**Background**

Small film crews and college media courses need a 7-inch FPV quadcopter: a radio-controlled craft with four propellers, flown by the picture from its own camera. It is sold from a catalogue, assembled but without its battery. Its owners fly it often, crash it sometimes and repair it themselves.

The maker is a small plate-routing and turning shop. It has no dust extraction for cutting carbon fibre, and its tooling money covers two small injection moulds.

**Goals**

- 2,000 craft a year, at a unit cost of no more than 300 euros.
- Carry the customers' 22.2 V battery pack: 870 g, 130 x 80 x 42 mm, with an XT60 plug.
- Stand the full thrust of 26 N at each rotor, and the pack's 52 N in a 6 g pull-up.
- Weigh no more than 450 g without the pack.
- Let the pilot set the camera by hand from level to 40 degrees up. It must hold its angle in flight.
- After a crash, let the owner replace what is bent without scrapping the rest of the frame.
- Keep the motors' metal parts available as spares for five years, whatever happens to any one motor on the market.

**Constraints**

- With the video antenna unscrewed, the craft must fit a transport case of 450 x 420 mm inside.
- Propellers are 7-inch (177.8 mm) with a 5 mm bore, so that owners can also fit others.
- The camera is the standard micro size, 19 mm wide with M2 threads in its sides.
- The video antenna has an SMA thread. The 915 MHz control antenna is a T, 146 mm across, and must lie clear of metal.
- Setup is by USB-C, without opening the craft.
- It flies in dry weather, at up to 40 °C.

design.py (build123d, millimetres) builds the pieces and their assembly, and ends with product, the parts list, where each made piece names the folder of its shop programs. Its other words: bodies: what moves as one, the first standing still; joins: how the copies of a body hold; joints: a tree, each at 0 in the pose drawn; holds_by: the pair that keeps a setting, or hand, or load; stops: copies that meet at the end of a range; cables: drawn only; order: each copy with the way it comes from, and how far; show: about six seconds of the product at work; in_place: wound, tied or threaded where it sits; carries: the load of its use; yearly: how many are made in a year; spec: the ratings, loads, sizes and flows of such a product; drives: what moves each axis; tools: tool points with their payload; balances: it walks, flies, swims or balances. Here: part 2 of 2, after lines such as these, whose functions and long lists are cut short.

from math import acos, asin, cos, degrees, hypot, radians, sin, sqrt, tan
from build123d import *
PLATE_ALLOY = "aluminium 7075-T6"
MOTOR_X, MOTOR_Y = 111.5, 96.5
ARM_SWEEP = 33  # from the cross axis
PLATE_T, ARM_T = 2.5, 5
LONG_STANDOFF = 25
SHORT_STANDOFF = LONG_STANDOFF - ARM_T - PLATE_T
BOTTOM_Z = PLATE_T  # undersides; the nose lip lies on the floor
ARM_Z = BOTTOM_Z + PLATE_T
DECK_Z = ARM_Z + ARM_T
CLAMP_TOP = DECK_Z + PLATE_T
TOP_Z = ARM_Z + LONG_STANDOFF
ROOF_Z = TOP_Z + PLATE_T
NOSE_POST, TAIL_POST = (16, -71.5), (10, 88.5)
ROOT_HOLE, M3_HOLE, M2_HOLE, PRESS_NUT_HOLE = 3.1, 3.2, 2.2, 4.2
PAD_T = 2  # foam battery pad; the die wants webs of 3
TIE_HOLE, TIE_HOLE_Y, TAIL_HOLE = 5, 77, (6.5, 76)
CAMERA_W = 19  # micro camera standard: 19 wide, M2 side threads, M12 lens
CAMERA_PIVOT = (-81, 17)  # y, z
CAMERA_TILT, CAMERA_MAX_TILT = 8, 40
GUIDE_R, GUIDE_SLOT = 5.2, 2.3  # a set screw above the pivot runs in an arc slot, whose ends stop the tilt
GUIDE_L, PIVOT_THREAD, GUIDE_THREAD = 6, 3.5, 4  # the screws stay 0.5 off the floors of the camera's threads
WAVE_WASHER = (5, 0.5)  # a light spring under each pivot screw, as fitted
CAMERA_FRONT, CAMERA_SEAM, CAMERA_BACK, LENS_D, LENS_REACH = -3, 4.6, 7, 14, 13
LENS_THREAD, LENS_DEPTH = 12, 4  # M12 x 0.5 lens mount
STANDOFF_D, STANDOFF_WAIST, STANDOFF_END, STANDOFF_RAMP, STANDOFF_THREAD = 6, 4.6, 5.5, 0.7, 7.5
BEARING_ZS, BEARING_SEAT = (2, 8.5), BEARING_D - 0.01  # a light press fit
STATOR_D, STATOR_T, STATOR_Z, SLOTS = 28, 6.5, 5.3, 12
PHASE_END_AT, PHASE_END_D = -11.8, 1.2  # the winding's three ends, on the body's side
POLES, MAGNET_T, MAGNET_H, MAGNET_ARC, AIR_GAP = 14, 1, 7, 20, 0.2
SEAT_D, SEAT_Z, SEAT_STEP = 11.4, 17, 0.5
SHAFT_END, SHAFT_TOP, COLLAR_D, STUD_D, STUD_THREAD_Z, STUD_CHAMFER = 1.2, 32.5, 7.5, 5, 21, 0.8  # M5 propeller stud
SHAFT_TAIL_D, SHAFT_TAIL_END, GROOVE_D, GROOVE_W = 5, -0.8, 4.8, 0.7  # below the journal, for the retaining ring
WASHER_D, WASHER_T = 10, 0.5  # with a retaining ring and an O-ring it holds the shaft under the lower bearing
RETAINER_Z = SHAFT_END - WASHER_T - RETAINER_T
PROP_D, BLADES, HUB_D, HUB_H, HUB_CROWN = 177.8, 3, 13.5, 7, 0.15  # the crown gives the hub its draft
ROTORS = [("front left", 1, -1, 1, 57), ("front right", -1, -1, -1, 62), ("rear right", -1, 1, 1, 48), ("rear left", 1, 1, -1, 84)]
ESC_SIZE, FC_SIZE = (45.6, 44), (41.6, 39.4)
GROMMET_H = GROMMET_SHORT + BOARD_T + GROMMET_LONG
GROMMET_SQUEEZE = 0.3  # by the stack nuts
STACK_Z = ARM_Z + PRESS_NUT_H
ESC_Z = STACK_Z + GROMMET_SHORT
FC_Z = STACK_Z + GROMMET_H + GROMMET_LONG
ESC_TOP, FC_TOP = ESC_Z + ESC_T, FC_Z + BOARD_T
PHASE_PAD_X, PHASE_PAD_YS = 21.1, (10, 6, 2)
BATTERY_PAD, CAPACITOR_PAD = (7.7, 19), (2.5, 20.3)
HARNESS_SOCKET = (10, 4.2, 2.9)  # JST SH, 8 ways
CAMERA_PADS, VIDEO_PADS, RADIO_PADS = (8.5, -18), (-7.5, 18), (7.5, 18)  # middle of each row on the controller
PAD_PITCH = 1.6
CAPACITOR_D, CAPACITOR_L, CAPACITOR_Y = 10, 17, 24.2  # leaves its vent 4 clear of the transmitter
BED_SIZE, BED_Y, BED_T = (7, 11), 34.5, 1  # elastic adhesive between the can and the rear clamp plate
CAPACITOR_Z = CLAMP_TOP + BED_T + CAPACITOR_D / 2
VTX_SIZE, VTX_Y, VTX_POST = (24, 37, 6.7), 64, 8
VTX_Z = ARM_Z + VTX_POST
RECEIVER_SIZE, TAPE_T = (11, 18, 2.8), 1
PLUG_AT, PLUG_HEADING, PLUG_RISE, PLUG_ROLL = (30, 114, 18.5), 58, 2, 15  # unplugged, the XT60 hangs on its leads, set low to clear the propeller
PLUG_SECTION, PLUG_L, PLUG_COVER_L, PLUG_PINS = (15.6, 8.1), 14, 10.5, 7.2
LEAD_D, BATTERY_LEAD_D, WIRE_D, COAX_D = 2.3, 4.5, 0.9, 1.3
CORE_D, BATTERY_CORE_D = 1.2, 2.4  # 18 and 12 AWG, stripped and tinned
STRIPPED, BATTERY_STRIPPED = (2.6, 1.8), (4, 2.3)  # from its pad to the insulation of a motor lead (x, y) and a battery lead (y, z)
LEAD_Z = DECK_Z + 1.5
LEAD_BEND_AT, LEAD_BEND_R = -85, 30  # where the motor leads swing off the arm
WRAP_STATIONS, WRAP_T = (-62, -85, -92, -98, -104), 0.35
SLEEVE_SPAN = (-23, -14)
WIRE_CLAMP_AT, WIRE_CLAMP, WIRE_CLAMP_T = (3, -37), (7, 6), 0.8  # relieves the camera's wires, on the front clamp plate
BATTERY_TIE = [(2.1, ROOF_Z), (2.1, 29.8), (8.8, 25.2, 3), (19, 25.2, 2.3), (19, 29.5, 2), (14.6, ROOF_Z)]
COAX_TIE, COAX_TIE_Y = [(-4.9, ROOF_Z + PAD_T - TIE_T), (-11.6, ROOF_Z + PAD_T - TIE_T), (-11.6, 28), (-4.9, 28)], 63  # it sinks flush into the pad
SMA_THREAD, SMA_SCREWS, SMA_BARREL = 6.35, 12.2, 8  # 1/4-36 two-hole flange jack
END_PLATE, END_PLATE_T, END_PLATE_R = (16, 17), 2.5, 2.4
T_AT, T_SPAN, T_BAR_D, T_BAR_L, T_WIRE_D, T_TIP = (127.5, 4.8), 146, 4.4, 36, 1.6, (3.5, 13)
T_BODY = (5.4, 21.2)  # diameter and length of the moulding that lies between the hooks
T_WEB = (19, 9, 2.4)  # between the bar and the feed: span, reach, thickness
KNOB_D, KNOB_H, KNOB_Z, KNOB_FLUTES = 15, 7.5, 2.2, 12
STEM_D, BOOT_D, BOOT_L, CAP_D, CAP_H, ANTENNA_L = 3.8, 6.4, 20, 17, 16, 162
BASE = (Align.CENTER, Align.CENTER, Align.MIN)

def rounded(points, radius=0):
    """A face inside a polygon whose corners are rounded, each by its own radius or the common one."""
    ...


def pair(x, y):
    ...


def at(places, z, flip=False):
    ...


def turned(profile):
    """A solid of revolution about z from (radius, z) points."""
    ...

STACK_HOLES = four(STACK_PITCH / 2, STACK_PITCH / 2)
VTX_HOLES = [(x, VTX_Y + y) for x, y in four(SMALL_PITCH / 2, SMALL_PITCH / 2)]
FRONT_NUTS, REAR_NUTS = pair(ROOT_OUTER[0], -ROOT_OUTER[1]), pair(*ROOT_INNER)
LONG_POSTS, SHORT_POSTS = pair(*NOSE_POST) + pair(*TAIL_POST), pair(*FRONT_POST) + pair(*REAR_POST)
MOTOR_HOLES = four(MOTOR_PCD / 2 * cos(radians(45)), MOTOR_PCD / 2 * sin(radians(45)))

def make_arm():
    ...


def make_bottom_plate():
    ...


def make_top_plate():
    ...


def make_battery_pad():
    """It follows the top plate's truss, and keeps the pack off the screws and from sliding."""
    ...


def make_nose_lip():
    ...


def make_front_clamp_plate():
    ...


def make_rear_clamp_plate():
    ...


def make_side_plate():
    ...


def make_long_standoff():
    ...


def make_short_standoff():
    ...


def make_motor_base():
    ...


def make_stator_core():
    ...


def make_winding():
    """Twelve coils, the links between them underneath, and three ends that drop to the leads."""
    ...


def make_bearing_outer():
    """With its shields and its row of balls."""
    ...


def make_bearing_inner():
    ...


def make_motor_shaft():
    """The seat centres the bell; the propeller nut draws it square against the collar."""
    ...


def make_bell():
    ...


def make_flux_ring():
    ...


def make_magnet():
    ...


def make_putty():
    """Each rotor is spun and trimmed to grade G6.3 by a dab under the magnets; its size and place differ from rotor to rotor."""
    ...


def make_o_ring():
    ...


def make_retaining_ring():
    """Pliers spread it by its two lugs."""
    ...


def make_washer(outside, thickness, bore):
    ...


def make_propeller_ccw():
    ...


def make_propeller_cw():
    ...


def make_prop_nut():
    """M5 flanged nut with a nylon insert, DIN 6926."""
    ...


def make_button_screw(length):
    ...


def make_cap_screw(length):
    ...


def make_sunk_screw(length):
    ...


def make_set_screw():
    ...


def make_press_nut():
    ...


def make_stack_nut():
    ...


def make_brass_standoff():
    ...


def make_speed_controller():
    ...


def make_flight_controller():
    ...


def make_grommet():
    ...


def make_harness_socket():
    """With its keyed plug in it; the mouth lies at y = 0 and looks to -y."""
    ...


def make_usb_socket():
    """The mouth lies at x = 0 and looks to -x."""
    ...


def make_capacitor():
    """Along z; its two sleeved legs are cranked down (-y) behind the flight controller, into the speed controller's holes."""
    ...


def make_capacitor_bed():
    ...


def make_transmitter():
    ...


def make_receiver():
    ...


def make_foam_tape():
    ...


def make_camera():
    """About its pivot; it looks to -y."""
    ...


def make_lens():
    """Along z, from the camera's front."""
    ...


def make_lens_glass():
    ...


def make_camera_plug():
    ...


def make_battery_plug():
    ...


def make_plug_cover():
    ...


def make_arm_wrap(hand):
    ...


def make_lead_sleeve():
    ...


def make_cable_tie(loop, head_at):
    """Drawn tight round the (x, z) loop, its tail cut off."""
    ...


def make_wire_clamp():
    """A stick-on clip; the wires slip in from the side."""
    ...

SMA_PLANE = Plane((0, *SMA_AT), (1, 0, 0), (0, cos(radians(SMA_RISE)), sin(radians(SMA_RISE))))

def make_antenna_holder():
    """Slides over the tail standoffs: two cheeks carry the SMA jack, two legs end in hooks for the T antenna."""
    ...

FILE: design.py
def make_sma_jack():
    """The flange lies under the end plate, whose top is z = 0."""
    with BuildPart() as jack:
        with BuildSketch(Plane.XY.offset(-END_PLATE_T)):
            SlotOverall(16, 5.7, rotation=90)
            Circle(4.2)
            with GridLocations(0, SMA_SCREWS, 1, 2):
                Circle(1, mode=Mode.SUBTRACT)
        extrude(amount=-2)
        add(turned([(0, -12), (1.3, -12), (1.3, -8), (2.2, -7), (2.2, -END_PLATE_T), (SMA_THREAD / 2, -END_PLATE_T), (SMA_THREAD / 2, SMA_BARREL - 0.4),
                    (SMA_THREAD / 2 - 0.4, SMA_BARREL), (0, SMA_BARREL)]))
    return jack.part


def make_antenna_plug():
    return turned([(SMA_THREAD / 2, KNOB_Z + 0.3), (4, KNOB_Z + 0.3), (4, KNOB_Z + KNOB_H + 2.5, 0.5), (0, KNOB_Z + KNOB_H + 2.5), (0, SMA_BARREL), (SMA_THREAD / 2, SMA_BARREL)])


def make_antenna_knob():
    with BuildPart() as knob:
        add(turned([(4, KNOB_Z + 0.3), (KNOB_D / 2, KNOB_Z + 0.3, 1), (KNOB_D / 2, KNOB_Z + KNOB_H, 1), (4, KNOB_Z + KNOB_H)]))
        with PolarLocations(KNOB_D / 2 + 0.3, KNOB_FLUTES):
            Hole(0.9, 2 * KNOB_H)
    return knob.part


def make_antenna_stem():
    foot, top = KNOB_Z + KNOB_H + 2.5, ANTENNA_L - CAP_H
    return turned([(0, foot), (BOOT_D / 2, foot), (BOOT_D / 2 - 0.2, foot + BOOT_L / 2), (STEM_D / 2 + 0.5, foot + BOOT_L * 0.6), (STEM_D / 2 + 0.4, foot + BOOT_L),
                   (STEM_D / 2, foot + BOOT_L + 0.5), (STEM_D / 2, top - 4), (STEM_D / 2 + 0.6, top), (0, top)])


def make_antenna_cap():
    foot = ANTENNA_L - CAP_H
    return turned([(0, foot), (CAP_D / 2, foot, 2), (CAP_D / 2, ANTENNA_L, 2), (6, ANTENNA_L), (6, ANTENNA_L - 0.3), (0, ANTENNA_L - 0.3)])


def make_t_antenna():
    """Along z; the feed leaves its middle toward -y."""
    end, bar, wire, tip = T_SPAN / 2, T_BAR_L / 2, T_WIRE_D / 2, T_TIP[0] / 2
    half = [(3.2, 3), (T_BODY[0] / 2, 5), (T_BODY[0] / 2, T_BODY[1] / 2, 0.4), (T_BAR_D / 2, T_BODY[1] / 2), (T_BAR_D / 2, bar), (wire, bar + 1),
            (wire, end - T_TIP[1]), (tip, end - T_TIP[1], 0.6), (tip, end, 1.2), (0, end)]
    with BuildPart() as antenna:
        add(turned([(r, -z, *rest) for r, z, *rest in reversed(half)] + half))
        with Locations(Plane.XZ):
            Cone(2.8, 1.2, 11, align=BASE)
        extrude(Plane.YZ * rounded([(0, -T_WEB[0] / 2), (0, T_WEB[0] / 2), (-T_WEB[1], 0, 1)]), T_WEB[2] / 2, both=True)
    return antenna.part


# ---- Places ----
ARM_PLACES = [Pos(sx * MOTOR_X, sy * MOTOR_Y, DECK_Z) * Rot(0, 0, sy * (ARM_SWEEP if sx > 0 else 180 - ARM_SWEEP)) for _, sx, sy, _, _ in ROTORS]
ROTOR_PLACES = [Pos(sx * MOTOR_X, sy * MOTOR_Y, DECK_Z) * Rot(0, 0, angle) for _, sx, sy, _, angle in ROTORS]
CAMERA_PLACE = Pos(0, *CAMERA_PIVOT) * Rot(-CAMERA_TILT, 0, 0)
LENS_PLACE = CAMERA_PLACE * Pos(0, CAMERA_FRONT, 0) * Rot(90, 0, 0)
PLUG_PLACE = Pos(*PLUG_AT) * Rot(0, 0, PLUG_HEADING - 90) * Rot(PLUG_RISE - 90, 0, 0) * Rot(0, 0, PLUG_ROLL)
SMA_PLACE = SMA_PLANE.location

if __name__ == "__main__":
    arm, side_plate, long_standoff, short_standoff = make_arm(), make_side_plate(), make_long_standoff(), make_short_standoff()
    base, core, winding, outer, inner = make_motor_base(), make_stator_core(), make_winding(), make_bearing_outer(), make_bearing_inner()
    shaft, bell, ring, magnet, o_ring = make_motor_shaft(), make_bell(), make_flux_ring(), make_magnet(), make_o_ring()
    washer, wave_washer = make_washer(WASHER_D, WASHER_T, SHAFT_TAIL_D), make_washer(*WAVE_WASHER, M2_HOLE)
    retainer = make_retaining_ring()
    ccw, cw, prop_nut, press_nut, stack_nut = make_propeller_ccw(), make_propeller_cw(), make_prop_nut(), make_press_nut(), make_stack_nut()
    button = {length: make_button_screw(length) for length in (8, 12, 16, 22)}
    small = {length: make_cap_screw(length) for length in (5, 6)}
    sunk = {length: make_sunk_screw(length) for length in (8, 10)}
    putty, brass, grommet, socket = make_putty(), make_brass_standoff(), make_grommet(), make_harness_socket()
    sleeve, wrap = make_lead_sleeve(), {hand: make_arm_wrap(hand) for hand in (1, -1)}
    assembly = Compound(children=[
        Pos(0, 0, ARM_Z) * Rot(0, 180, 0) * make_bottom_plate(),  # Bottom plate-1
        Pos(0, 0, BOTTOM_Z) * Rot(0, 180, 0) * make_nose_lip(),  # Nose lip-1
        *[p * (Pos(0, 0, -ARM_T) if r[1] == r[2] else Rot(180, 0, 0)) * arm for p, r in zip(ARM_PLACES, ROTORS)],  # Arm
        Pos(0, 0, CLAMP_TOP) * Rot(180, 0, 0) * make_front_clamp_plate(),  # Front clamp plate-1
        Pos(0, 0, CLAMP_TOP) * Rot(0, 180, 0) * make_rear_clamp_plate(),  # Rear clamp plate-1
        Pos(0, 0, TOP_Z) * make_top_plate(),  # Top plate-1
        Pos(0, 0, ROOF_Z) * make_battery_pad(),  # Battery pad-1
        *[Plane.YZ.offset(x).location * side_plate for x in (CAMERA_W / 2, -CAMERA_W / 2 - PLATE_T)],  # Side plate
        *[p * long_standoff for p in at(LONG_POSTS, ARM_Z)],  # Long standoff
        *[p * short_standoff for p in at(SHORT_POSTS, CLAMP_TOP)],  # Short standoff
        *[p * press_nut for p in at(STACK_HOLES, ARM_Z) + at(FRONT_NUTS + REAR_NUTS, CLAMP_TOP)],  # Press nut
        *[p * button[12] for p in at(FRONT_NUTS + REAR_NUTS, BOTTOM_Z, True)],  # Arm screw
        *[p * button[16] for p in at(SHORT_POSTS, BOTTOM_Z, True)],  # Standoff screw
        *[p * button[8] for p in at(pair(*TAIL_POST), BOTTOM_Z, True)],  # Plate screw
        *[p * sunk[10] for p in at(pair(*NOSE_POST), 0, True)],  # Lip screw
        *[p * sunk[8] for p in at(LONG_POSTS + SHORT_POSTS, ROOF_Z)],  # Top screw
        *[p * button[22] for p in at(STACK_HOLES, BOTTOM_Z, True)],  # Stack screw
        *[p * base for p in ARM_PLACES],  # Motor base
        *[p * core for p in ARM_PLACES],  # Stator core
        *[p * winding for p in ARM_PLACES],  # Winding
        *[p * Pos(0, 0, z) * outer for p in ARM_PLACES for z in BEARING_ZS],  # Bearing outer ring
        *[p * Pos(0, 0, z) * inner for p in ROTOR_PLACES for z in BEARING_ZS],  # Bearing inner ring
        *[p * shaft for p in ROTOR_PLACES],  # Motor shaft
        *[p * bell for p in ROTOR_PLACES],  # Bell
        *[p * ring for p in ROTOR_PLACES],  # Flux ring
        *[p * Rot(0, 0, k * 360 / POLES) * magnet for p in ROTOR_PLACES for k in range(POLES)],  # Magnet
        *[p * putty for p in ROTOR_PLACES],  # Balancing putty
        *[p * Pos(0, 0, (SHAFT_END + BEARING_ZS[0]) / 2) * o_ring for p in ROTOR_PLACES],  # O-ring
        *[p * Pos(0, 0, SHAFT_END - WASHER_T) * washer for p in ROTOR_PLACES],  # Shaft washer
        *[p * Pos(0, 0, RETAINER_Z) * retainer for p in ROTOR_PLACES],  # Retaining ring
        *[p * q * button[8] for p in ARM_PLACES for q in at(MOTOR_HOLES, -ARM_T, True)],  # Motor screw
        *[p * Pos(0, 0, SEAT_Z) * ccw for p in ROTOR_PLACES[::2]],  # Propeller CCW
        *[p * Pos(0, 0, SEAT_Z) * cw for p in ROTOR_PLACES[1::2]],  # Propeller CW
        *[p * Pos(0, 0, SEAT_Z + HUB_H) * prop_nut for p in ROTOR_PLACES],  # Propeller nut
        *[p * sleeve for p in ARM_PLACES],  # Lead sleeve
        *[p * Pos(0, 0, -ARM_T) * wrap[-1] for p in ARM_PLACES[::2]],  # Arm wrap A
        *[p * Pos(0, 0, -ARM_T) * wrap[1] for p in ARM_PLACES[1::2]],  # Arm wrap B
        Pos(0, 0, ESC_Z) * make_speed_controller(),  # Speed controller-1
        Pos(0, 0, FC_Z) * make_flight_controller(),  # Flight controller-1
        *[p * grommet for p in at(STACK_HOLES, STACK_Z) + at(STACK_HOLES, STACK_Z + 2 * GROMMET_H, True)],  # Grommet
        *[p * stack_nut for p in at(STACK_HOLES, STACK_Z + 2 * GROMMET_H - GROMMET_SQUEEZE)],  # Stack nut
        *[Pos(0, 0.6 - size[1] / 2, z) * socket for size, z in ((ESC_SIZE, ESC_TOP), (FC_SIZE, FC_TOP))],  # Harness socket
        Pos(-FC_SIZE[0] / 2 - 0.5, 0, FC_TOP) * make_usb_socket(),  # USB socket-1
        Pos(0, CAPACITOR_Y, CAPACITOR_Z) * Rot(90, 0, 0) * Rot(0, 180, 0) * make_capacitor(),  # Capacitor-1
        Pos(0, BED_Y, CLAMP_TOP) * make_capacitor_bed(),  # Capacitor bed-1
        *[p * brass for p in at(VTX_HOLES, ARM_Z)],  # Brass standoff
        Pos(0, VTX_Y, VTX_Z) * make_transmitter(),  # Video transmitter-1
        *[p * small[6] for p in at(VTX_HOLES, BOTTOM_Z, True) + at(VTX_HOLES, VTX_Z + 2.7)],  # Transmitter screw
        Pos(0, VTX_Y, ARM_Z) * make_foam_tape(),  # Foam tape-1
        Pos(0, VTX_Y, ARM_Z + TAPE_T) * make_receiver(),  # Receiver-1
        CAMERA_PLACE * make_camera(),  # Camera-1
        LENS_PLACE * make_lens(),  # Lens-1
        LENS_PLACE * Pos(0, 0, LENS_REACH + CAMERA_FRONT - 1.2) * make_lens_glass(),  # Lens glass-1
        CAMERA_PLACE * make_camera_plug(),  # Camera plug-1
        *[CAMERA_PLACE * Rot(0, 90 * s, 0) * Pos(0, 0, CAMERA_W / 2 + PLATE_T) * wave_washer for s in (1, -1)],  # Wave washer
        *[CAMERA_PLACE * Rot(0, 90 * s, 0) * Pos(0, 0, CAMERA_W / 2 + PLATE_T + WAVE_WASHER[1]) * small[6] for s in (1, -1)],  # Camera screw
        *[CAMERA_PLACE * Pos(0, 0, GUIDE_R) * Rot(0, 90 * s, 0) * Pos(0, 0, CAMERA_W / 2 + PLATE_T) * make_set_screw() for s in (1, -1)],  # Guide screw
        Location() * make_antenna_holder(),  # Antenna holder-1
        SMA_PLACE * make_sma_jack(),  # SMA jack-1
        *[SMA_PLACE * Pos(0, s * SMA_SCREWS / 2, 0) * small[5] for s in (1, -1)],  # Jack screw
        SMA_PLACE * make_antenna_plug(),  # Antenna plug-1
        SMA_PLACE * make_antenna_knob(),  # Antenna knob-1
        SMA_PLACE * make_antenna_stem(),  # Antenna stem-1
        SMA_PLACE * make_antenna_cap(),  # Antenna cap-1
        Pos(0, *T_AT) * Rot(0, 90, 0) * make_t_antenna(),  # T antenna-1
        PLUG_PLACE * make_battery_plug(),  # Battery plug-1
        PLUG_PLACE * make_plug_cover(),  # Plug cover-1
        Pos(0, TIE_HOLE_Y, 0) * make_cable_tie(BATTERY_TIE, (15.5, 22.7)),  # Battery lead tie-1
        Pos(0, COAX_TIE_Y, 0) * make_cable_tie(COAX_TIE, (-13.4, 30.5)),  # Coax tie-1
        Pos(*WIRE_CLAMP_AT, CLAMP_TOP) * make_wire_clamp(),  # Wire clamp-1
    ])


# ---- Wiring ----
def cable(d, finish, points, first=None, last=None, starts_on="frame"):
    """A cable through points; first and last are its headings at the ends."""
    p = [Vector(q) for q in points]
    ways = [(b - a).normalized() for a, b in zip(p, p[1:])]
    ways = [Vector(first or ways[0]), *[a + b for a, b in zip(ways, ways[1:])], Vector(last or ways[-1])]
    tidy = lambda v: [round(c, 2) for c in v]
    return {"d": d, "finish": finish, "through": [["frame" if k else starts_on, tidy(q), tidy(w.normalized())] for k, (q, w) in enumerate(zip(p, ways))]}


def motor_lead(sx, sy, k):
    """Lead k of three, counted from the body's side: along the arm, round the bend, on to its pad."""
    across, r = (1 - k) * LEAD_D, LEAD_BEND_R + (1 - k) * LEAD_D
    own = [(u, across) for u in (PHASE_END_AT, SLEEVE_SPAN[0], WRAP_STATIONS[0], LEAD_BEND_AT + 6)]
    own += [(LEAD_BEND_AT - r * sin(radians(a)), r * cos(radians(a)) - LEAD_BEND_R) for a in (0, 12, 24, 36, 48)]
    points = [Vector(u, v, LEAD_Z).rotate(Axis.Z, ARM_SWEEP) + Vector(MOTOR_X, MOTOR_Y) for u, v in own]
    points += [Vector(24.8 + 2.5 * k, 18 - 3 * k, LEAD_Z), Vector(PHASE_PAD_X + STRIPPED[0], PHASE_PAD_YS[k] + STRIPPED[1], LEAD_Z)]
    return cable(LEAD_D, "black silicone", [(sx * p.X, sy * p.Y, p.Z) for p in points], last=(-sx * (0.6 + 0.3 * k), -sy, 0))


def tinned_end(d, start, x, y):
    """The stripped end of a lead, bent down into its plated hole in the speed controller."""
    run = Vector(x - start[0], y - start[1])
    return cable(d, "tin", [start, (x, y, ESC_TOP), (x, y, ESC_Z - 0.4)], run, (0, 0, -1))


def loom(colours, route, pads, last, starts_on="frame"):
    """Thin wires side by side along a route, fanning out to a row of pads on the flight controller."""
    shifts = [k - (len(colours) - 1) / 2 for k in range(len(colours))]
    middle = [Vector(p) for p in route] + [Vector(*pads, FC_TOP + WIRE_D / 2)]
    across = [(b - a).cross(Vector(0, 0, last[1])).normalized() * WIRE_D for a, b in zip(middle, middle[2:])]
    across = [Vector(WIRE_D, 0), *across, Vector(PAD_PITCH, 0)]
    return [cable(WIRE_D, f"{colour} silicone", [p + step * s for p, step in zip(middle, across)], last=last, starts_on=starts_on)
            for colour, s in zip(colours, shifts)]


def point(place, *xyz):
    return (place * Pos(*xyz)).position


def battery_lead(colour, side, route):
    start, into = (side * BATTERY_PAD[0], BATTERY_PAD[1] + BATTERY_STRIPPED[0], ESC_TOP + BATTERY_STRIPPED[1]), point(PLUG_PLACE, 0, 0, 1) - Vector(PLUG_AT)
    ends = [point(PLUG_PLACE, side * PLUG_PINS / 2, 0, z) for z in (-1, PLUG_COVER_L)]
    lead = cable(BATTERY_LEAD_D, f"{colour} silicone", [start, *route, *ends], (0, 1, 0.5), into)
    lead["through"][-2][2] = lead["through"][-1][2]  # straight through the plug's cover
    return lead, tinned_end(BATTERY_CORE_D, start, side * BATTERY_PAD[0], BATTERY_PAD[1])


def harness_wire(k, colour):
    x, low, high = k - 3.5, ESC_TOP + HARNESS_SOCKET[2] / 2, FC_TOP + HARNESS_SOCKET[2] / 2
    points = [(x, -ESC_SIZE[1] / 2 - 0.4, low), (x, -ESC_SIZE[1] / 2 - 4, (low + high) / 2), (x, -ESC_SIZE[1] / 2 - 0.4, high), (x, -FC_SIZE[1] / 2 - 0.4, high)]
    wire = cable(0.7, f"{colour} silicone", points, (0, -1, 0), (0, 1, 0))
    wire["through"][2][2] = [0, 1, 0]
    return wire


# Rails: pack 22.2 V (25.2 V full), 80 A, by the XT60 and 12 AWG leads to the speed controller, with 1000 uF and two suppressors across it;
#   its shunt and four 40 V bridges, 20 A steady and 50 A peak each, by three 18 AWG leads to each motor;
#   pack voltage, 1 A, by the 8-way harness to the flight controller, which returns four throttle lines and can read the current once the shunt has an amplifier;
#   9 V 0.8 A from the flight controller to the video transmitter, with video and a control line; 5 V 0.3 A to the camera and the receiver;
#   3.3 V 0.3 A for processor, gyro, barometer, overlay, Bluetooth and card.
# The motors have no encoders or brakes: the bridges read back-EMF and brake electrically.
# Protection: no fuse, which would drop the craft in flight; a divider lets the controller watch pack voltage, and the shunt its current once it has an amplifier.
#   For flight the plug is mated over the tail and tucked under the pack's strap, inboard of the blades.
# Stop: the radio's disarm switch or loss of the link, through the receiver, cuts all four throttle lines; the XT60 isolates.
CABLES = [
    *[motor_lead(sx, sy, k) for _, sx, sy, _, _ in ROTORS for k in range(3)],
    *[tinned_end(CORE_D, (sx * (PHASE_PAD_X + STRIPPED[0]), sy * (y + STRIPPED[1]), LEAD_Z), sx * PHASE_PAD_X, sy * y)
      for _, sx, sy, _, _ in ROTORS for y in PHASE_PAD_YS],
    *battery_lead("red", -1, [(-8, 35, 20.5), (-5, 48, 26), (2.5, 63, 27.5), (10.4, TIE_HOLE_Y, 27.6), (17.4, 88, 26)]),
    *battery_lead("black", 1, [(8.2, 35, 20.5), (8.5, 48, 24.5), (10.3, 63, 27), (15.8, TIE_HOLE_Y, 27.6), (23, 88, 23.5)]),
    *[harness_wire(k, colour) for k, colour in enumerate(("black", "red", "white", "white", "white", "white", "yellow", "black"))],
    *loom(("red", "yellow", "green"), [point(CAMERA_PLACE, 3, CAMERA_BACK + 4.5, 6), (6, -64, 17.5), (9.5, -57, 12.5), (9.5, -51, 15.5), (4.5, -46.5, 15.5),
                                       *[(WIRE_CLAMP_AT[0], WIRE_CLAMP_AT[1] + y, CLAMP_TOP + WIRE_CLAMP_T + WIRE_D / 2) for y in (-5, -3, 2, 4)],
                                       (5.8, -27, 16.1), (8.1, -22, 18.8)], CAMERA_PADS, (0, 1, -0.2), "camera"),
    *loom(("red", "black", "yellow", "green"), [(-9, VTX_Y - VTX_SIZE[1] / 2, VTX_Z + 3), (-11.5, 35, 16), (-12.3, 28, 17.5), (-10, 22.5, 19.5)], VIDEO_PADS, (0.4, -1, -0.3)),
    *loom(("white", "orange", "black", "red"), [(3, VTX_Y - RECEIVER_SIZE[1] / 2, ARM_Z + 2.4), (7, 46.5, 8.5), (14, 44, 12), (13, 37, 17), (12.5, 29, 18.5), (10, 22.5, 19.5)],
          RADIO_PADS, (-0.4, -1, -0.3)),
    cable(COAX_D, "black plastic", [(-6.5, 49.5, VTX_Z + VTX_SIZE[2]), (-9.5, 55.5, 26), (-9, COAX_TIE_Y, 29), (-4, 75, 28), (0, 88, 25), (0, 104, 27), point(SMA_PLACE, 0, 0, -12)],
          last=SMA_PLANE.z_dir),
    cable(1.1, "black plastic", [(0, VTX_Y + RECEIVER_SIZE[1] / 2, ARM_Z + 2.4), (0, 82, 9), (0, 93, 10), (0, 102, 9.8), (0, T_AT[0] - 11, T_AT[1])], (0, 1, 0), (0, 1, 0)),
]


# ---- Product ----
def copies(name, first, last=None):
    return [f"{name}-{k}" for k in range(first, (last or first) + 1)]


def thread(male, d, pitch, start, end, x=0, y=0):
    return {"male": male, "d": d, "pitch": pitch, "from": [x, y, start], "to": [x, y, end]}


def made(folder, material, finish, **more):
    return {"folder": folder, "material": material, "finish": finish, **more}

def bought(name, material, finish, grams, **more):
    return {"bought": name, "material": material, "finish": finish, "grams": grams, **more}


def black(name):
    return {"bought": name, "finish": "blackened steel"}


def put(names, way=(0, 0, 1), travel=40):
    return {"put": [names] if isinstance(names, str) else names, "from": list(way), "travel": travel}


def posts(standoffs, screws):
    """One at a time: a standoff is held on the bottom plate while its screw is driven from below."""
    return [step for post, screw_name in zip(standoffs, screws) for step in (put(post), put(screw_name, DOWN))]


def magnets(m):
    return copies("Magnet", POLES * (m - 1) + 1, POLES * m)


def prop_name(m):
    return f"Propeller {'CCW' if m % 2 else 'CW'}-{(m + 1) // 2}"


def wrap_name(m):
    return f"Arm wrap {'A' if m % 2 else 'B'}-{(m + 1) // 2}"


def motor_steps(m):
    rings = lambda k: [f"Bearing outer ring-{k}", f"Bearing inner ring-{k}"]
    return [{"group": f"rotor {m}", "steps": [{"put": [f"Motor shaft-{m}"]}, put(f"Bell-{m}"), put(f"Flux ring-{m}", DOWN),
                                              *[put(name, DOWN) for name in magnets(m)], {"put": [f"Balancing putty-{m}"], "in_place": "poured"}]},
            {"group": f"motor {m}", "steps": [{"put": [f"Motor base-{m}"]}, put([f"Stator core-{m}", f"Winding-{m}"]), put(rings(2 * m - 1), DOWN), put(rings(2 * m)),
                                              put(f"@rotor {m}"), put(f"O-ring-{m}", DOWN), put(f"Shaft washer-{m}", DOWN), put(f"Retaining ring-{m}", DOWN)]},
            put(f"@motor {m}"), put(copies("Motor screw", 4 * m - 3, 4 * m), DOWN), {"put": [f"Lead sleeve-{m}"], "in_place": "threaded"},
            {"put": [wrap_name(m)], "in_place": "wound"}]


DOWN, MOTORS, DYED = (0, 0, -1), range(1, 5), "black anodised"
STATOR = "wound stator 2806.5, 12 slots, 1300 KV, 25.2 V 50 A, with three 18 AWG leads"
CAMERA = "micro FPV camera 19 x 19, 2.1 mm lens, 5-36 V 1 W"
ANTENNA = "5.8 GHz circular-polarised antenna, 160 mm, SMA plug"
XT60 = "XT60H battery plug, 60 A, 180 A peak"
standoff_threads = lambda length: [thread(False, 3, 0.5, 0, STANDOFF_THREAD), thread(False, 3, 0.5, length, length - STANDOFF_THREAD)]
CAMERA_PARTS, ANTENNA_PARTS = ["Camera-1", "Lens-1", "Lens glass-1", "Camera plug-1"], ["Antenna plug-1", "Antenna knob-1", "Antenna stem-1", "Antenna cap-1"]
LOCKED = [
    *[(name, f"Motor base-{m}") for m in MOTORS for name in copies("Motor screw", 4 * m - 3, 4 * m)],
    *zip(copies("Stack screw", 1, 4) + copies("Arm screw", 1, 4), copies("Press nut", 1, 8)),
    *zip(copies("Standoff screw", 1, 4), copies("Short standoff", 1, 4)),
    *zip(copies("Lip screw", 1, 2) + copies("Plate screw", 1, 2), copies("Long standoff", 1, 4)),
    *zip(copies("Transmitter screw", 1, 8), 2 * copies("Brass standoff", 1, 4)),
    *[(name, "SMA jack-1") for name in copies("Jack screw", 1, 2)],
    *zip(copies("Top screw", 1, 8), copies("Long standoff", 1, 4) + copies("Short standoff", 1, 4)),
]

product = {
    "name": "7-inch FPV quadcopter",
    "yearly": 2000,
    "balances": True,
    "pieces": {
        "Bottom plate": made("bottom_plate", PLATE_ALLOY, DYED),
        "Nose lip": made("nose_lip", PLATE_ALLOY, DYED),
        "Arm": made("arm", PLATE_ALLOY, DYED),
        "Front clamp plate": made("front_clamp_plate", PLATE_ALLOY, DYED),
        "Rear clamp plate": made("rear_clamp_plate", PLATE_ALLOY, DYED),
        "Top plate": made("top_plate", PLATE_ALLOY, DYED),
        "Side plate": made("side_plate", PLATE_ALLOY, DYED),
        "Battery pad": made("battery_pad", "foam", "#2a292e rubber"),
        "Long standoff": made("long_standoff", "aluminium 6061-T6", "aluminium", threads=standoff_threads(LONG_STANDOFF)),
        "Short standoff": made("short_standoff", "aluminium 6061-T6", "aluminium", threads=standoff_threads(SHORT_STANDOFF)),
        "Motor base": made("motor_base", "aluminium 7075-T6", DYED),
        "Bell": made("bell", "aluminium 7075-T6", "aluminium"),
        "Flux ring": made("flux_ring", "mild steel S235", "blackened steel"),
        "Motor shaft": made("motor_shaft", "alloy steel 42CrMo4", "nickel"),
        "Propeller CCW": made("propeller_ccw", "PA6-GF30", "#a8831a plastic"),
        "Propeller CW": made("propeller_cw", "PA6-GF30", "#a8831a plastic"),
        "Antenna holder": made("antenna_holder", "PA12", "#202023 plastic"),
        "Speed controller": made("speed_controller", "FR4", "black plastic"),
        "Flight controller": made("flight_controller", "FR4", "black plastic"),
        "Stator core": bought(STATOR, "silicon steel", "#2f6b35 paint", 11),
        "Winding": bought(STATOR, "copper", "copper", 9),
        "Magnet": bought("arc magnet N52H 7 x 5.1 x 1", "neodymium", "nickel", 0.26),
        "Balancing putty": bought("two-part epoxy balancing putty, a dab", "epoxy", "#2a62c4 plastic", 0.02),
        "Bearing outer ring": bought("ball bearing MR126ZZ 6 x 12 x 4", "bearing steel", "steel", 1.2),
        "Bearing inner ring": bought("ball bearing MR126ZZ 6 x 12 x 4", "bearing steel", "steel", 0.5),
        "O-ring": {"bought": "ORING 6x1"},
        "Shaft washer": bought("shim ring DIN 988 5 x 10 x 0.5", "steel", "steel", 0.23),
        "Retaining ring": bought("retaining ring DIN 471 5 x 0.6", "spring steel", "blackened steel", 0.09),
        "Motor screw": black("ISO7380 M3x8"),
        # tightened to 1 N m, it clamps the hub on the serrated seat with 1 kN (18 MPa), which holds three times the peak torque
        "Propeller nut": bought("flanged nylon-insert lock nut M5, DIN 6926", "steel", "zinc steel", 2, threads=[thread(False, 5, 0.8, 0, 7.1)]),
        "Press nut": black("CLINCH M3"),
        "Arm screw": black("ISO7380 M3x12"),
        "Standoff screw": black("ISO7380 M3x16"),
        "Plate screw": black("ISO7380 M3x8"),
        "Stack screw": black("ISO7380 M3x22"),
        "Lip screw": bought("countersunk socket screw DIN 7991 M3x10", "steel", "blackened steel", 0.55, threads=[thread(True, 3, 0.5, -1.7, -10)]),
        "Top screw": bought("countersunk socket screw DIN 7991 M3x8", "steel", "blackened steel", 0.45, threads=[thread(True, 3, 0.5, -1.7, -8)]),
        "Stack nut": black("ISO10511 M3"),
        "Transmitter screw": black("ISO4762 M2x6"),
        # liquid thread locker would crack the camera's case
        "Camera screw": bought("socket cap screw DIN 912 M2x6 with a nylon locking patch", "steel", "blackened steel", 0.27, threads=[thread(True, 2, 0.4, 0, -6)]),
        "Wave washer": bought("wave spring 2.2 x 5 x 0.2, two waves, free height 0.65, 30 N at 0.5", "spring steel", "blackened steel", 0.03),
        "Guide screw": bought("socket set screw DIN 913 M2x6 with a nylon locking patch", "steel", "blackened steel", 0.1, threads=[thread(True, 2, 0.4, 0, -GUIDE_L)]),
        "Jack screw": black("ISO4762 M2x5"),
        "Brass standoff": bought("hexagon standoff M2 x 8, female-female, 4 across flats, brass", "brass", "brass", 0.75,
                                 threads=[thread(False, 2, 0.4, 0, VTX_POST / 2), thread(False, 2, 0.4, VTX_POST, VTX_POST / 2)]),
        "Grommet": bought("silicone damping grommet M3 for a 4 mm hole", "silicone", "#e3d400 rubber", 0.15),
        "Harness socket": bought("JST SH socket, 8 ways, with keyed plug, 1 A a way", "PA6", "white plastic", 0.2),
        "USB socket": bought("USB-C receptacle, 16 pins", "stainless steel", "stainless steel", 0.6),
        "Capacitor": bought("low-ESR electrolytic capacitor 1000 uF 35 V, 10 x 17, leads 5 apart", "aluminium", "black plastic", 2.4),
        "Capacitor bed": bought("elastic electronics adhesive, a bead", "rubber", "black rubber", 0.15),
        "Video transmitter": bought("5.8 GHz video transmitter, 7-36 V, 1.6 W, aluminium case", "aluminium", "#b01e28 paint", 11.4),
        "Receiver": bought("915 MHz radio control receiver, 5 V 0.1 A", "FR4", "black plastic", 0.5),
        "Foam tape": bought("double-sided foam tape pad 16 x 10 x 1", "foam", "dark grey rubber", 0.1),
        "Camera": bought(CAMERA, "ABS", "aluminium", 5.2, threads=[
            {"male": False, "d": 2, "pitch": 0.4, "from": [s * CAMERA_W / 2, 0, z], "to": [s * (CAMERA_W / 2 - depth), 0, z]}
            for s in (1, -1) for z, depth in ((0, PIVOT_THREAD), (GUIDE_R, GUIDE_THREAD))]
            + [{"male": False, "d": LENS_THREAD, "pitch": 0.5, "from": [0, CAMERA_FRONT, 0], "to": [0, CAMERA_FRONT + LENS_DEPTH + 1, 0]}]),
        "Lens": bought(CAMERA, "aluminium", "black plastic", 3.3, threads=[thread(True, LENS_THREAD, 0.5, 0, -LENS_DEPTH)]),
        "Lens glass": bought(CAMERA, "glass", "#10161c plastic", 0.09),
        "Camera plug": bought(CAMERA, "PA6", "white plastic", 0.4),
        "SMA jack": bought("SMA two-hole flange jack with coaxial lead", "brass", "gold", 3.5,
                           threads=[thread(True, SMA_THREAD, 0.706, 0, SMA_BARREL)] + [thread(False, 2, 0.4, -END_PLATE_T, -END_PLATE_T - 2, y=s * SMA_SCREWS / 2) for s in (1, -1)]),
        "Antenna plug": bought(ANTENNA, "brass", "gold", 2.5, threads=[thread(False, SMA_THREAD, 0.706, KNOB_Z + 0.3, SMA_BARREL)]),
        "Antenna knob": bought(ANTENNA, "ABS", "black plastic", 1),
        "Antenna stem": bought(ANTENNA, "sheathed semi-rigid coaxial line", "black plastic", 7.5),
        "Antenna cap": bought(ANTENNA, "PC", "#b8201c plastic", 2.5),
        "T antenna": bought("915 MHz T dipole antenna with coaxial lead", "sheathed wire", "black plastic", 3.4),
        "Battery plug": bought(XT60, "PA6", "#f5cc10 plastic", 3.8),
        "Plug cover": bought(XT60, "PA6", "#55565e plastic", 0.8),
        "Lead sleeve": bought("heat-shrink sleeve 6 mm, 9 long", "rubber", "black rubber", 0.1),
        "Arm wrap A": bought("cloth harness tape 19 mm, wound", "fabric", "#26252a rubber", 0.8),
        "Arm wrap B": bought("cloth harness tape 19 mm, wound", "fabric", "#26252a rubber", 0.8),
        "Battery lead tie": bought("cable tie 2.5 x 100, nylon, 80 N", "pa66", "black plastic", 0.2, flexible=True),
        "Coax tie": bought("cable tie 2.5 x 100, nylon, 80 N", "pa66", "black plastic", 0.2, flexible=True),
        "Wire clamp": bought("self-adhesive cable clamp 7 x 6, nylon", "pa66", "black plastic", 0.1),
    },
    "bodies": {
        "frame": ["Bottom plate-1"],
        **{f"{r[0]} rotor": [f"{n}-{m}" for n in ("Motor shaft", "Bell", "Flux ring", "O-ring", "Shaft washer", "Retaining ring", "Propeller nut", "Balancing putty")]
           + [prop_name(m)] + magnets(m) + copies("Bearing inner ring", 2 * m - 1, 2 * m) for m, r in zip(MOTORS, ROTORS)},
        "camera": CAMERA_PARTS + copies("Camera screw", 1, 2) + copies("Wave washer", 1, 2) + copies("Guide screw", 1, 2),
    },
    "joins": [
        *[[f"Press nut-{k + 1}", f"{plate}-1", "press"] for k, plate in enumerate(["Bottom plate"] * 4 + ["Front clamp plate"] * 2 + ["Rear clamp plate"] * 2)],
        *[[f"Stator core-{m}", f"Motor base-{m}", "glue"] for m in MOTORS],
        *[[ring, f"Motor base-{m}", "press"] for m in MOTORS for ring in copies("Bearing outer ring", 2 * m - 1, 2 * m)],
        *[[f"Bell-{m}", f"{other}-{m}", how] for m in MOTORS for other, how in (("Motor shaft", "press"), ("Flux ring", "glue"))],
        *[[name, f"Flux ring-{m}", "glue"] for m in MOTORS for name in magnets(m) + [f"Balancing putty-{m}"]],
        *[[f"Retaining ring-{m}", f"Motor shaft-{m}", "snap"] for m in MOTORS],
        *[[screw_name, nut_name, "glue"] for screw_name, nut_name in LOCKED],  # removable thread locker, which a key undoes
        *[[wrap_name(m), f"Arm-{m}", "glue"] for m in MOTORS],
        ["Harness socket-1", "Speed controller-1", "solder"], ["Capacitor-1", "Speed controller-1", "solder"],
        ["Harness socket-2", "Flight controller-1", "solder"], ["USB socket-1", "Flight controller-1", "solder"],
        ["Foam tape-1", "Bottom plate-1", "glue"], ["Receiver-1", "Foam tape-1", "glue"], ["Wire clamp-1", "Front clamp plate-1", "glue"],
        ["Capacitor bed-1", "Rear clamp plate-1", "glue"], ["Capacitor-1", "Capacitor bed-1", "glue"], ["Battery pad-1", "Top plate-1", "glue"],
        ["Lens glass-1", "Lens-1", "glue"], ["T antenna-1", "Antenna holder-1", "snap"],
        ["Battery lead tie-1", "Top plate-1", "tie"], ["Coax tie-1", "Top plate-1", "tie"],
    ],
    "joints": [
        *[{"name": name, "type": "hinge", "on": "frame", "moves": f"{name} rotor", "at": [sx * MOTOR_X, sy * MOTOR_Y, DECK_Z + STATOR_Z], "axis": [0, 0, spin]}
          for name, sx, sy, spin, _ in ROTORS],
        {"name": "camera tilt", "type": "hinge", "on": "frame", "moves": "camera", "at": [0, *CAMERA_PIVOT], "axis": [-1, 0, 0],
         "range": [-CAMERA_TILT, CAMERA_MAX_TILT - CAMERA_TILT], "holds_by": ["Camera-1", "Side plate-1"]},
    ],
    "stops": [{"joint": "camera tilt", "at": end - CAMERA_TILT, "between": ["Guide screw-1", "Side plate-1"]} for end in (0, CAMERA_MAX_TILT)],
    "drives": [{"joint": r[0], "by": [f"Stator core-{m}", magnets(m)[0]], "rated": 0.146, "peak": 0.365, "speed": 28860 * 6} for m, r in zip(MOTORS, ROTORS)],
    "tools": [{"on": "Top plate-1", "at": [0, 0, ROOF_Z + PAD_T], "payload_kg": 0.87}],  # the 6S2P pack and its straps, sold apart; on its 42 mm side it clears the blades
    "carries": [{"on": ["Top plate-1"], "newtons": 8.5}],
    "cables": CABLES,
    "order": [
        {"put": ["Bottom plate-1"]}, put(copies("Press nut", 1, 4)),
        put(copies("Standoff screw", 1, 4), DOWN),  # the bench holds them up, as pilots for arms and clamp plates
        *[put(f"Arm-{m}") for m in MOTORS],
        {"group": "front clamp", "steps": [{"put": ["Front clamp plate-1"]}, put(copies("Press nut", 5, 6))]}, put("@front clamp"),
        put(copies("Short standoff", 1, 2)),
        {"group": "rear clamp", "steps": [{"put": ["Rear clamp plate-1"]}, put(copies("Press nut", 7, 8))]}, put("@rear clamp"),
        put(copies("Short standoff", 3, 4)), put(copies("Arm screw", 1, 4) + copies("Stack screw", 1, 4), DOWN),
        put("Nose lip-1", DOWN), *posts(copies("Long standoff", 1, 4), copies("Lip screw", 1, 2) + copies("Plate screw", 1, 2)),
        *posts(copies("Brass standoff", 1, 4), copies("Transmitter screw", 1, 4)),
        *[step for m in MOTORS for step in motor_steps(m)],
        {"group": "lower board", "steps": [{"put": ["Speed controller-1"]}, put("Harness socket-1"), put(copies("Grommet", 1, 4), DOWN)]}, put("@lower board"),
        {"put": ["Capacitor bed-1"], "in_place": "poured"}, put("Capacitor-1"),
        {"group": "upper board", "steps": [{"put": ["Flight controller-1"]}, put(["Harness socket-2", "USB socket-1"]), put(copies("Grommet", 5, 8))]}, put("@upper board"),
        put(copies("Stack nut", 1, 4)), put("Foam tape-1"), put("Receiver-1"), put("Video transmitter-1"), put(copies("Transmitter screw", 5, 8)),
        {"group": "camera cage", "steps": [{"put": CAMERA_PARTS}] + [put(f"{name}-{k}", (side, 0, 0)) for k, side in ((1, 1), (2, -1))
                                                                     for name in ("Side plate", "Wave washer", "Camera screw", "Guide screw")]}, put("@camera cage"),
        put("Wire clamp-1"),
        {"group": "tail", "steps": [{"put": ["Antenna holder-1"]}, put("SMA jack-1", -SMA_PLANE.z_dir, 14), put(copies("Jack screw", 1, 2), SMA_PLANE.z_dir),
                                    put("T antenna-1", (0, 1, 0))]}, put("@tail"),
        put(["Battery plug-1", "Plug cover-1"]),
        put("Top plate-1"), put(copies("Top screw", 1, 8)), put("Battery pad-1"),
        {"put": ["Battery lead tie-1", "Coax tie-1"], "in_place": "tied"},
        put(ANTENNA_PARTS, SMA_PLANE.z_dir),
        put([prop_name(m) for m in MOTORS]), put(copies("Propeller nut", 1, 4)),
    ],
    "show": [
        {"move": {"camera tilt": 25}, "seconds": 1},
        {"move": {r[0]: 360 for r in ROTORS}, "seconds": 1.5},
        {"move": {r[0]: 2520 for r in ROTORS}, "seconds": 3, "steady": True},
        {"move": {"camera tilt": 0}, "seconds": 0.8},
    ],
    "spec": {
        "grams": 450,
        "volts": 22.2,
        # full thrust of one rotor, and the pack in a 6 g pull-up
        "loads": [{"on": "Motor base-1", "newtons": 26, "way": [0, 0, 1]}, {"on": "Top plate-1", "newtons": 52, "way": [0, 0, -1]}],
    },
}
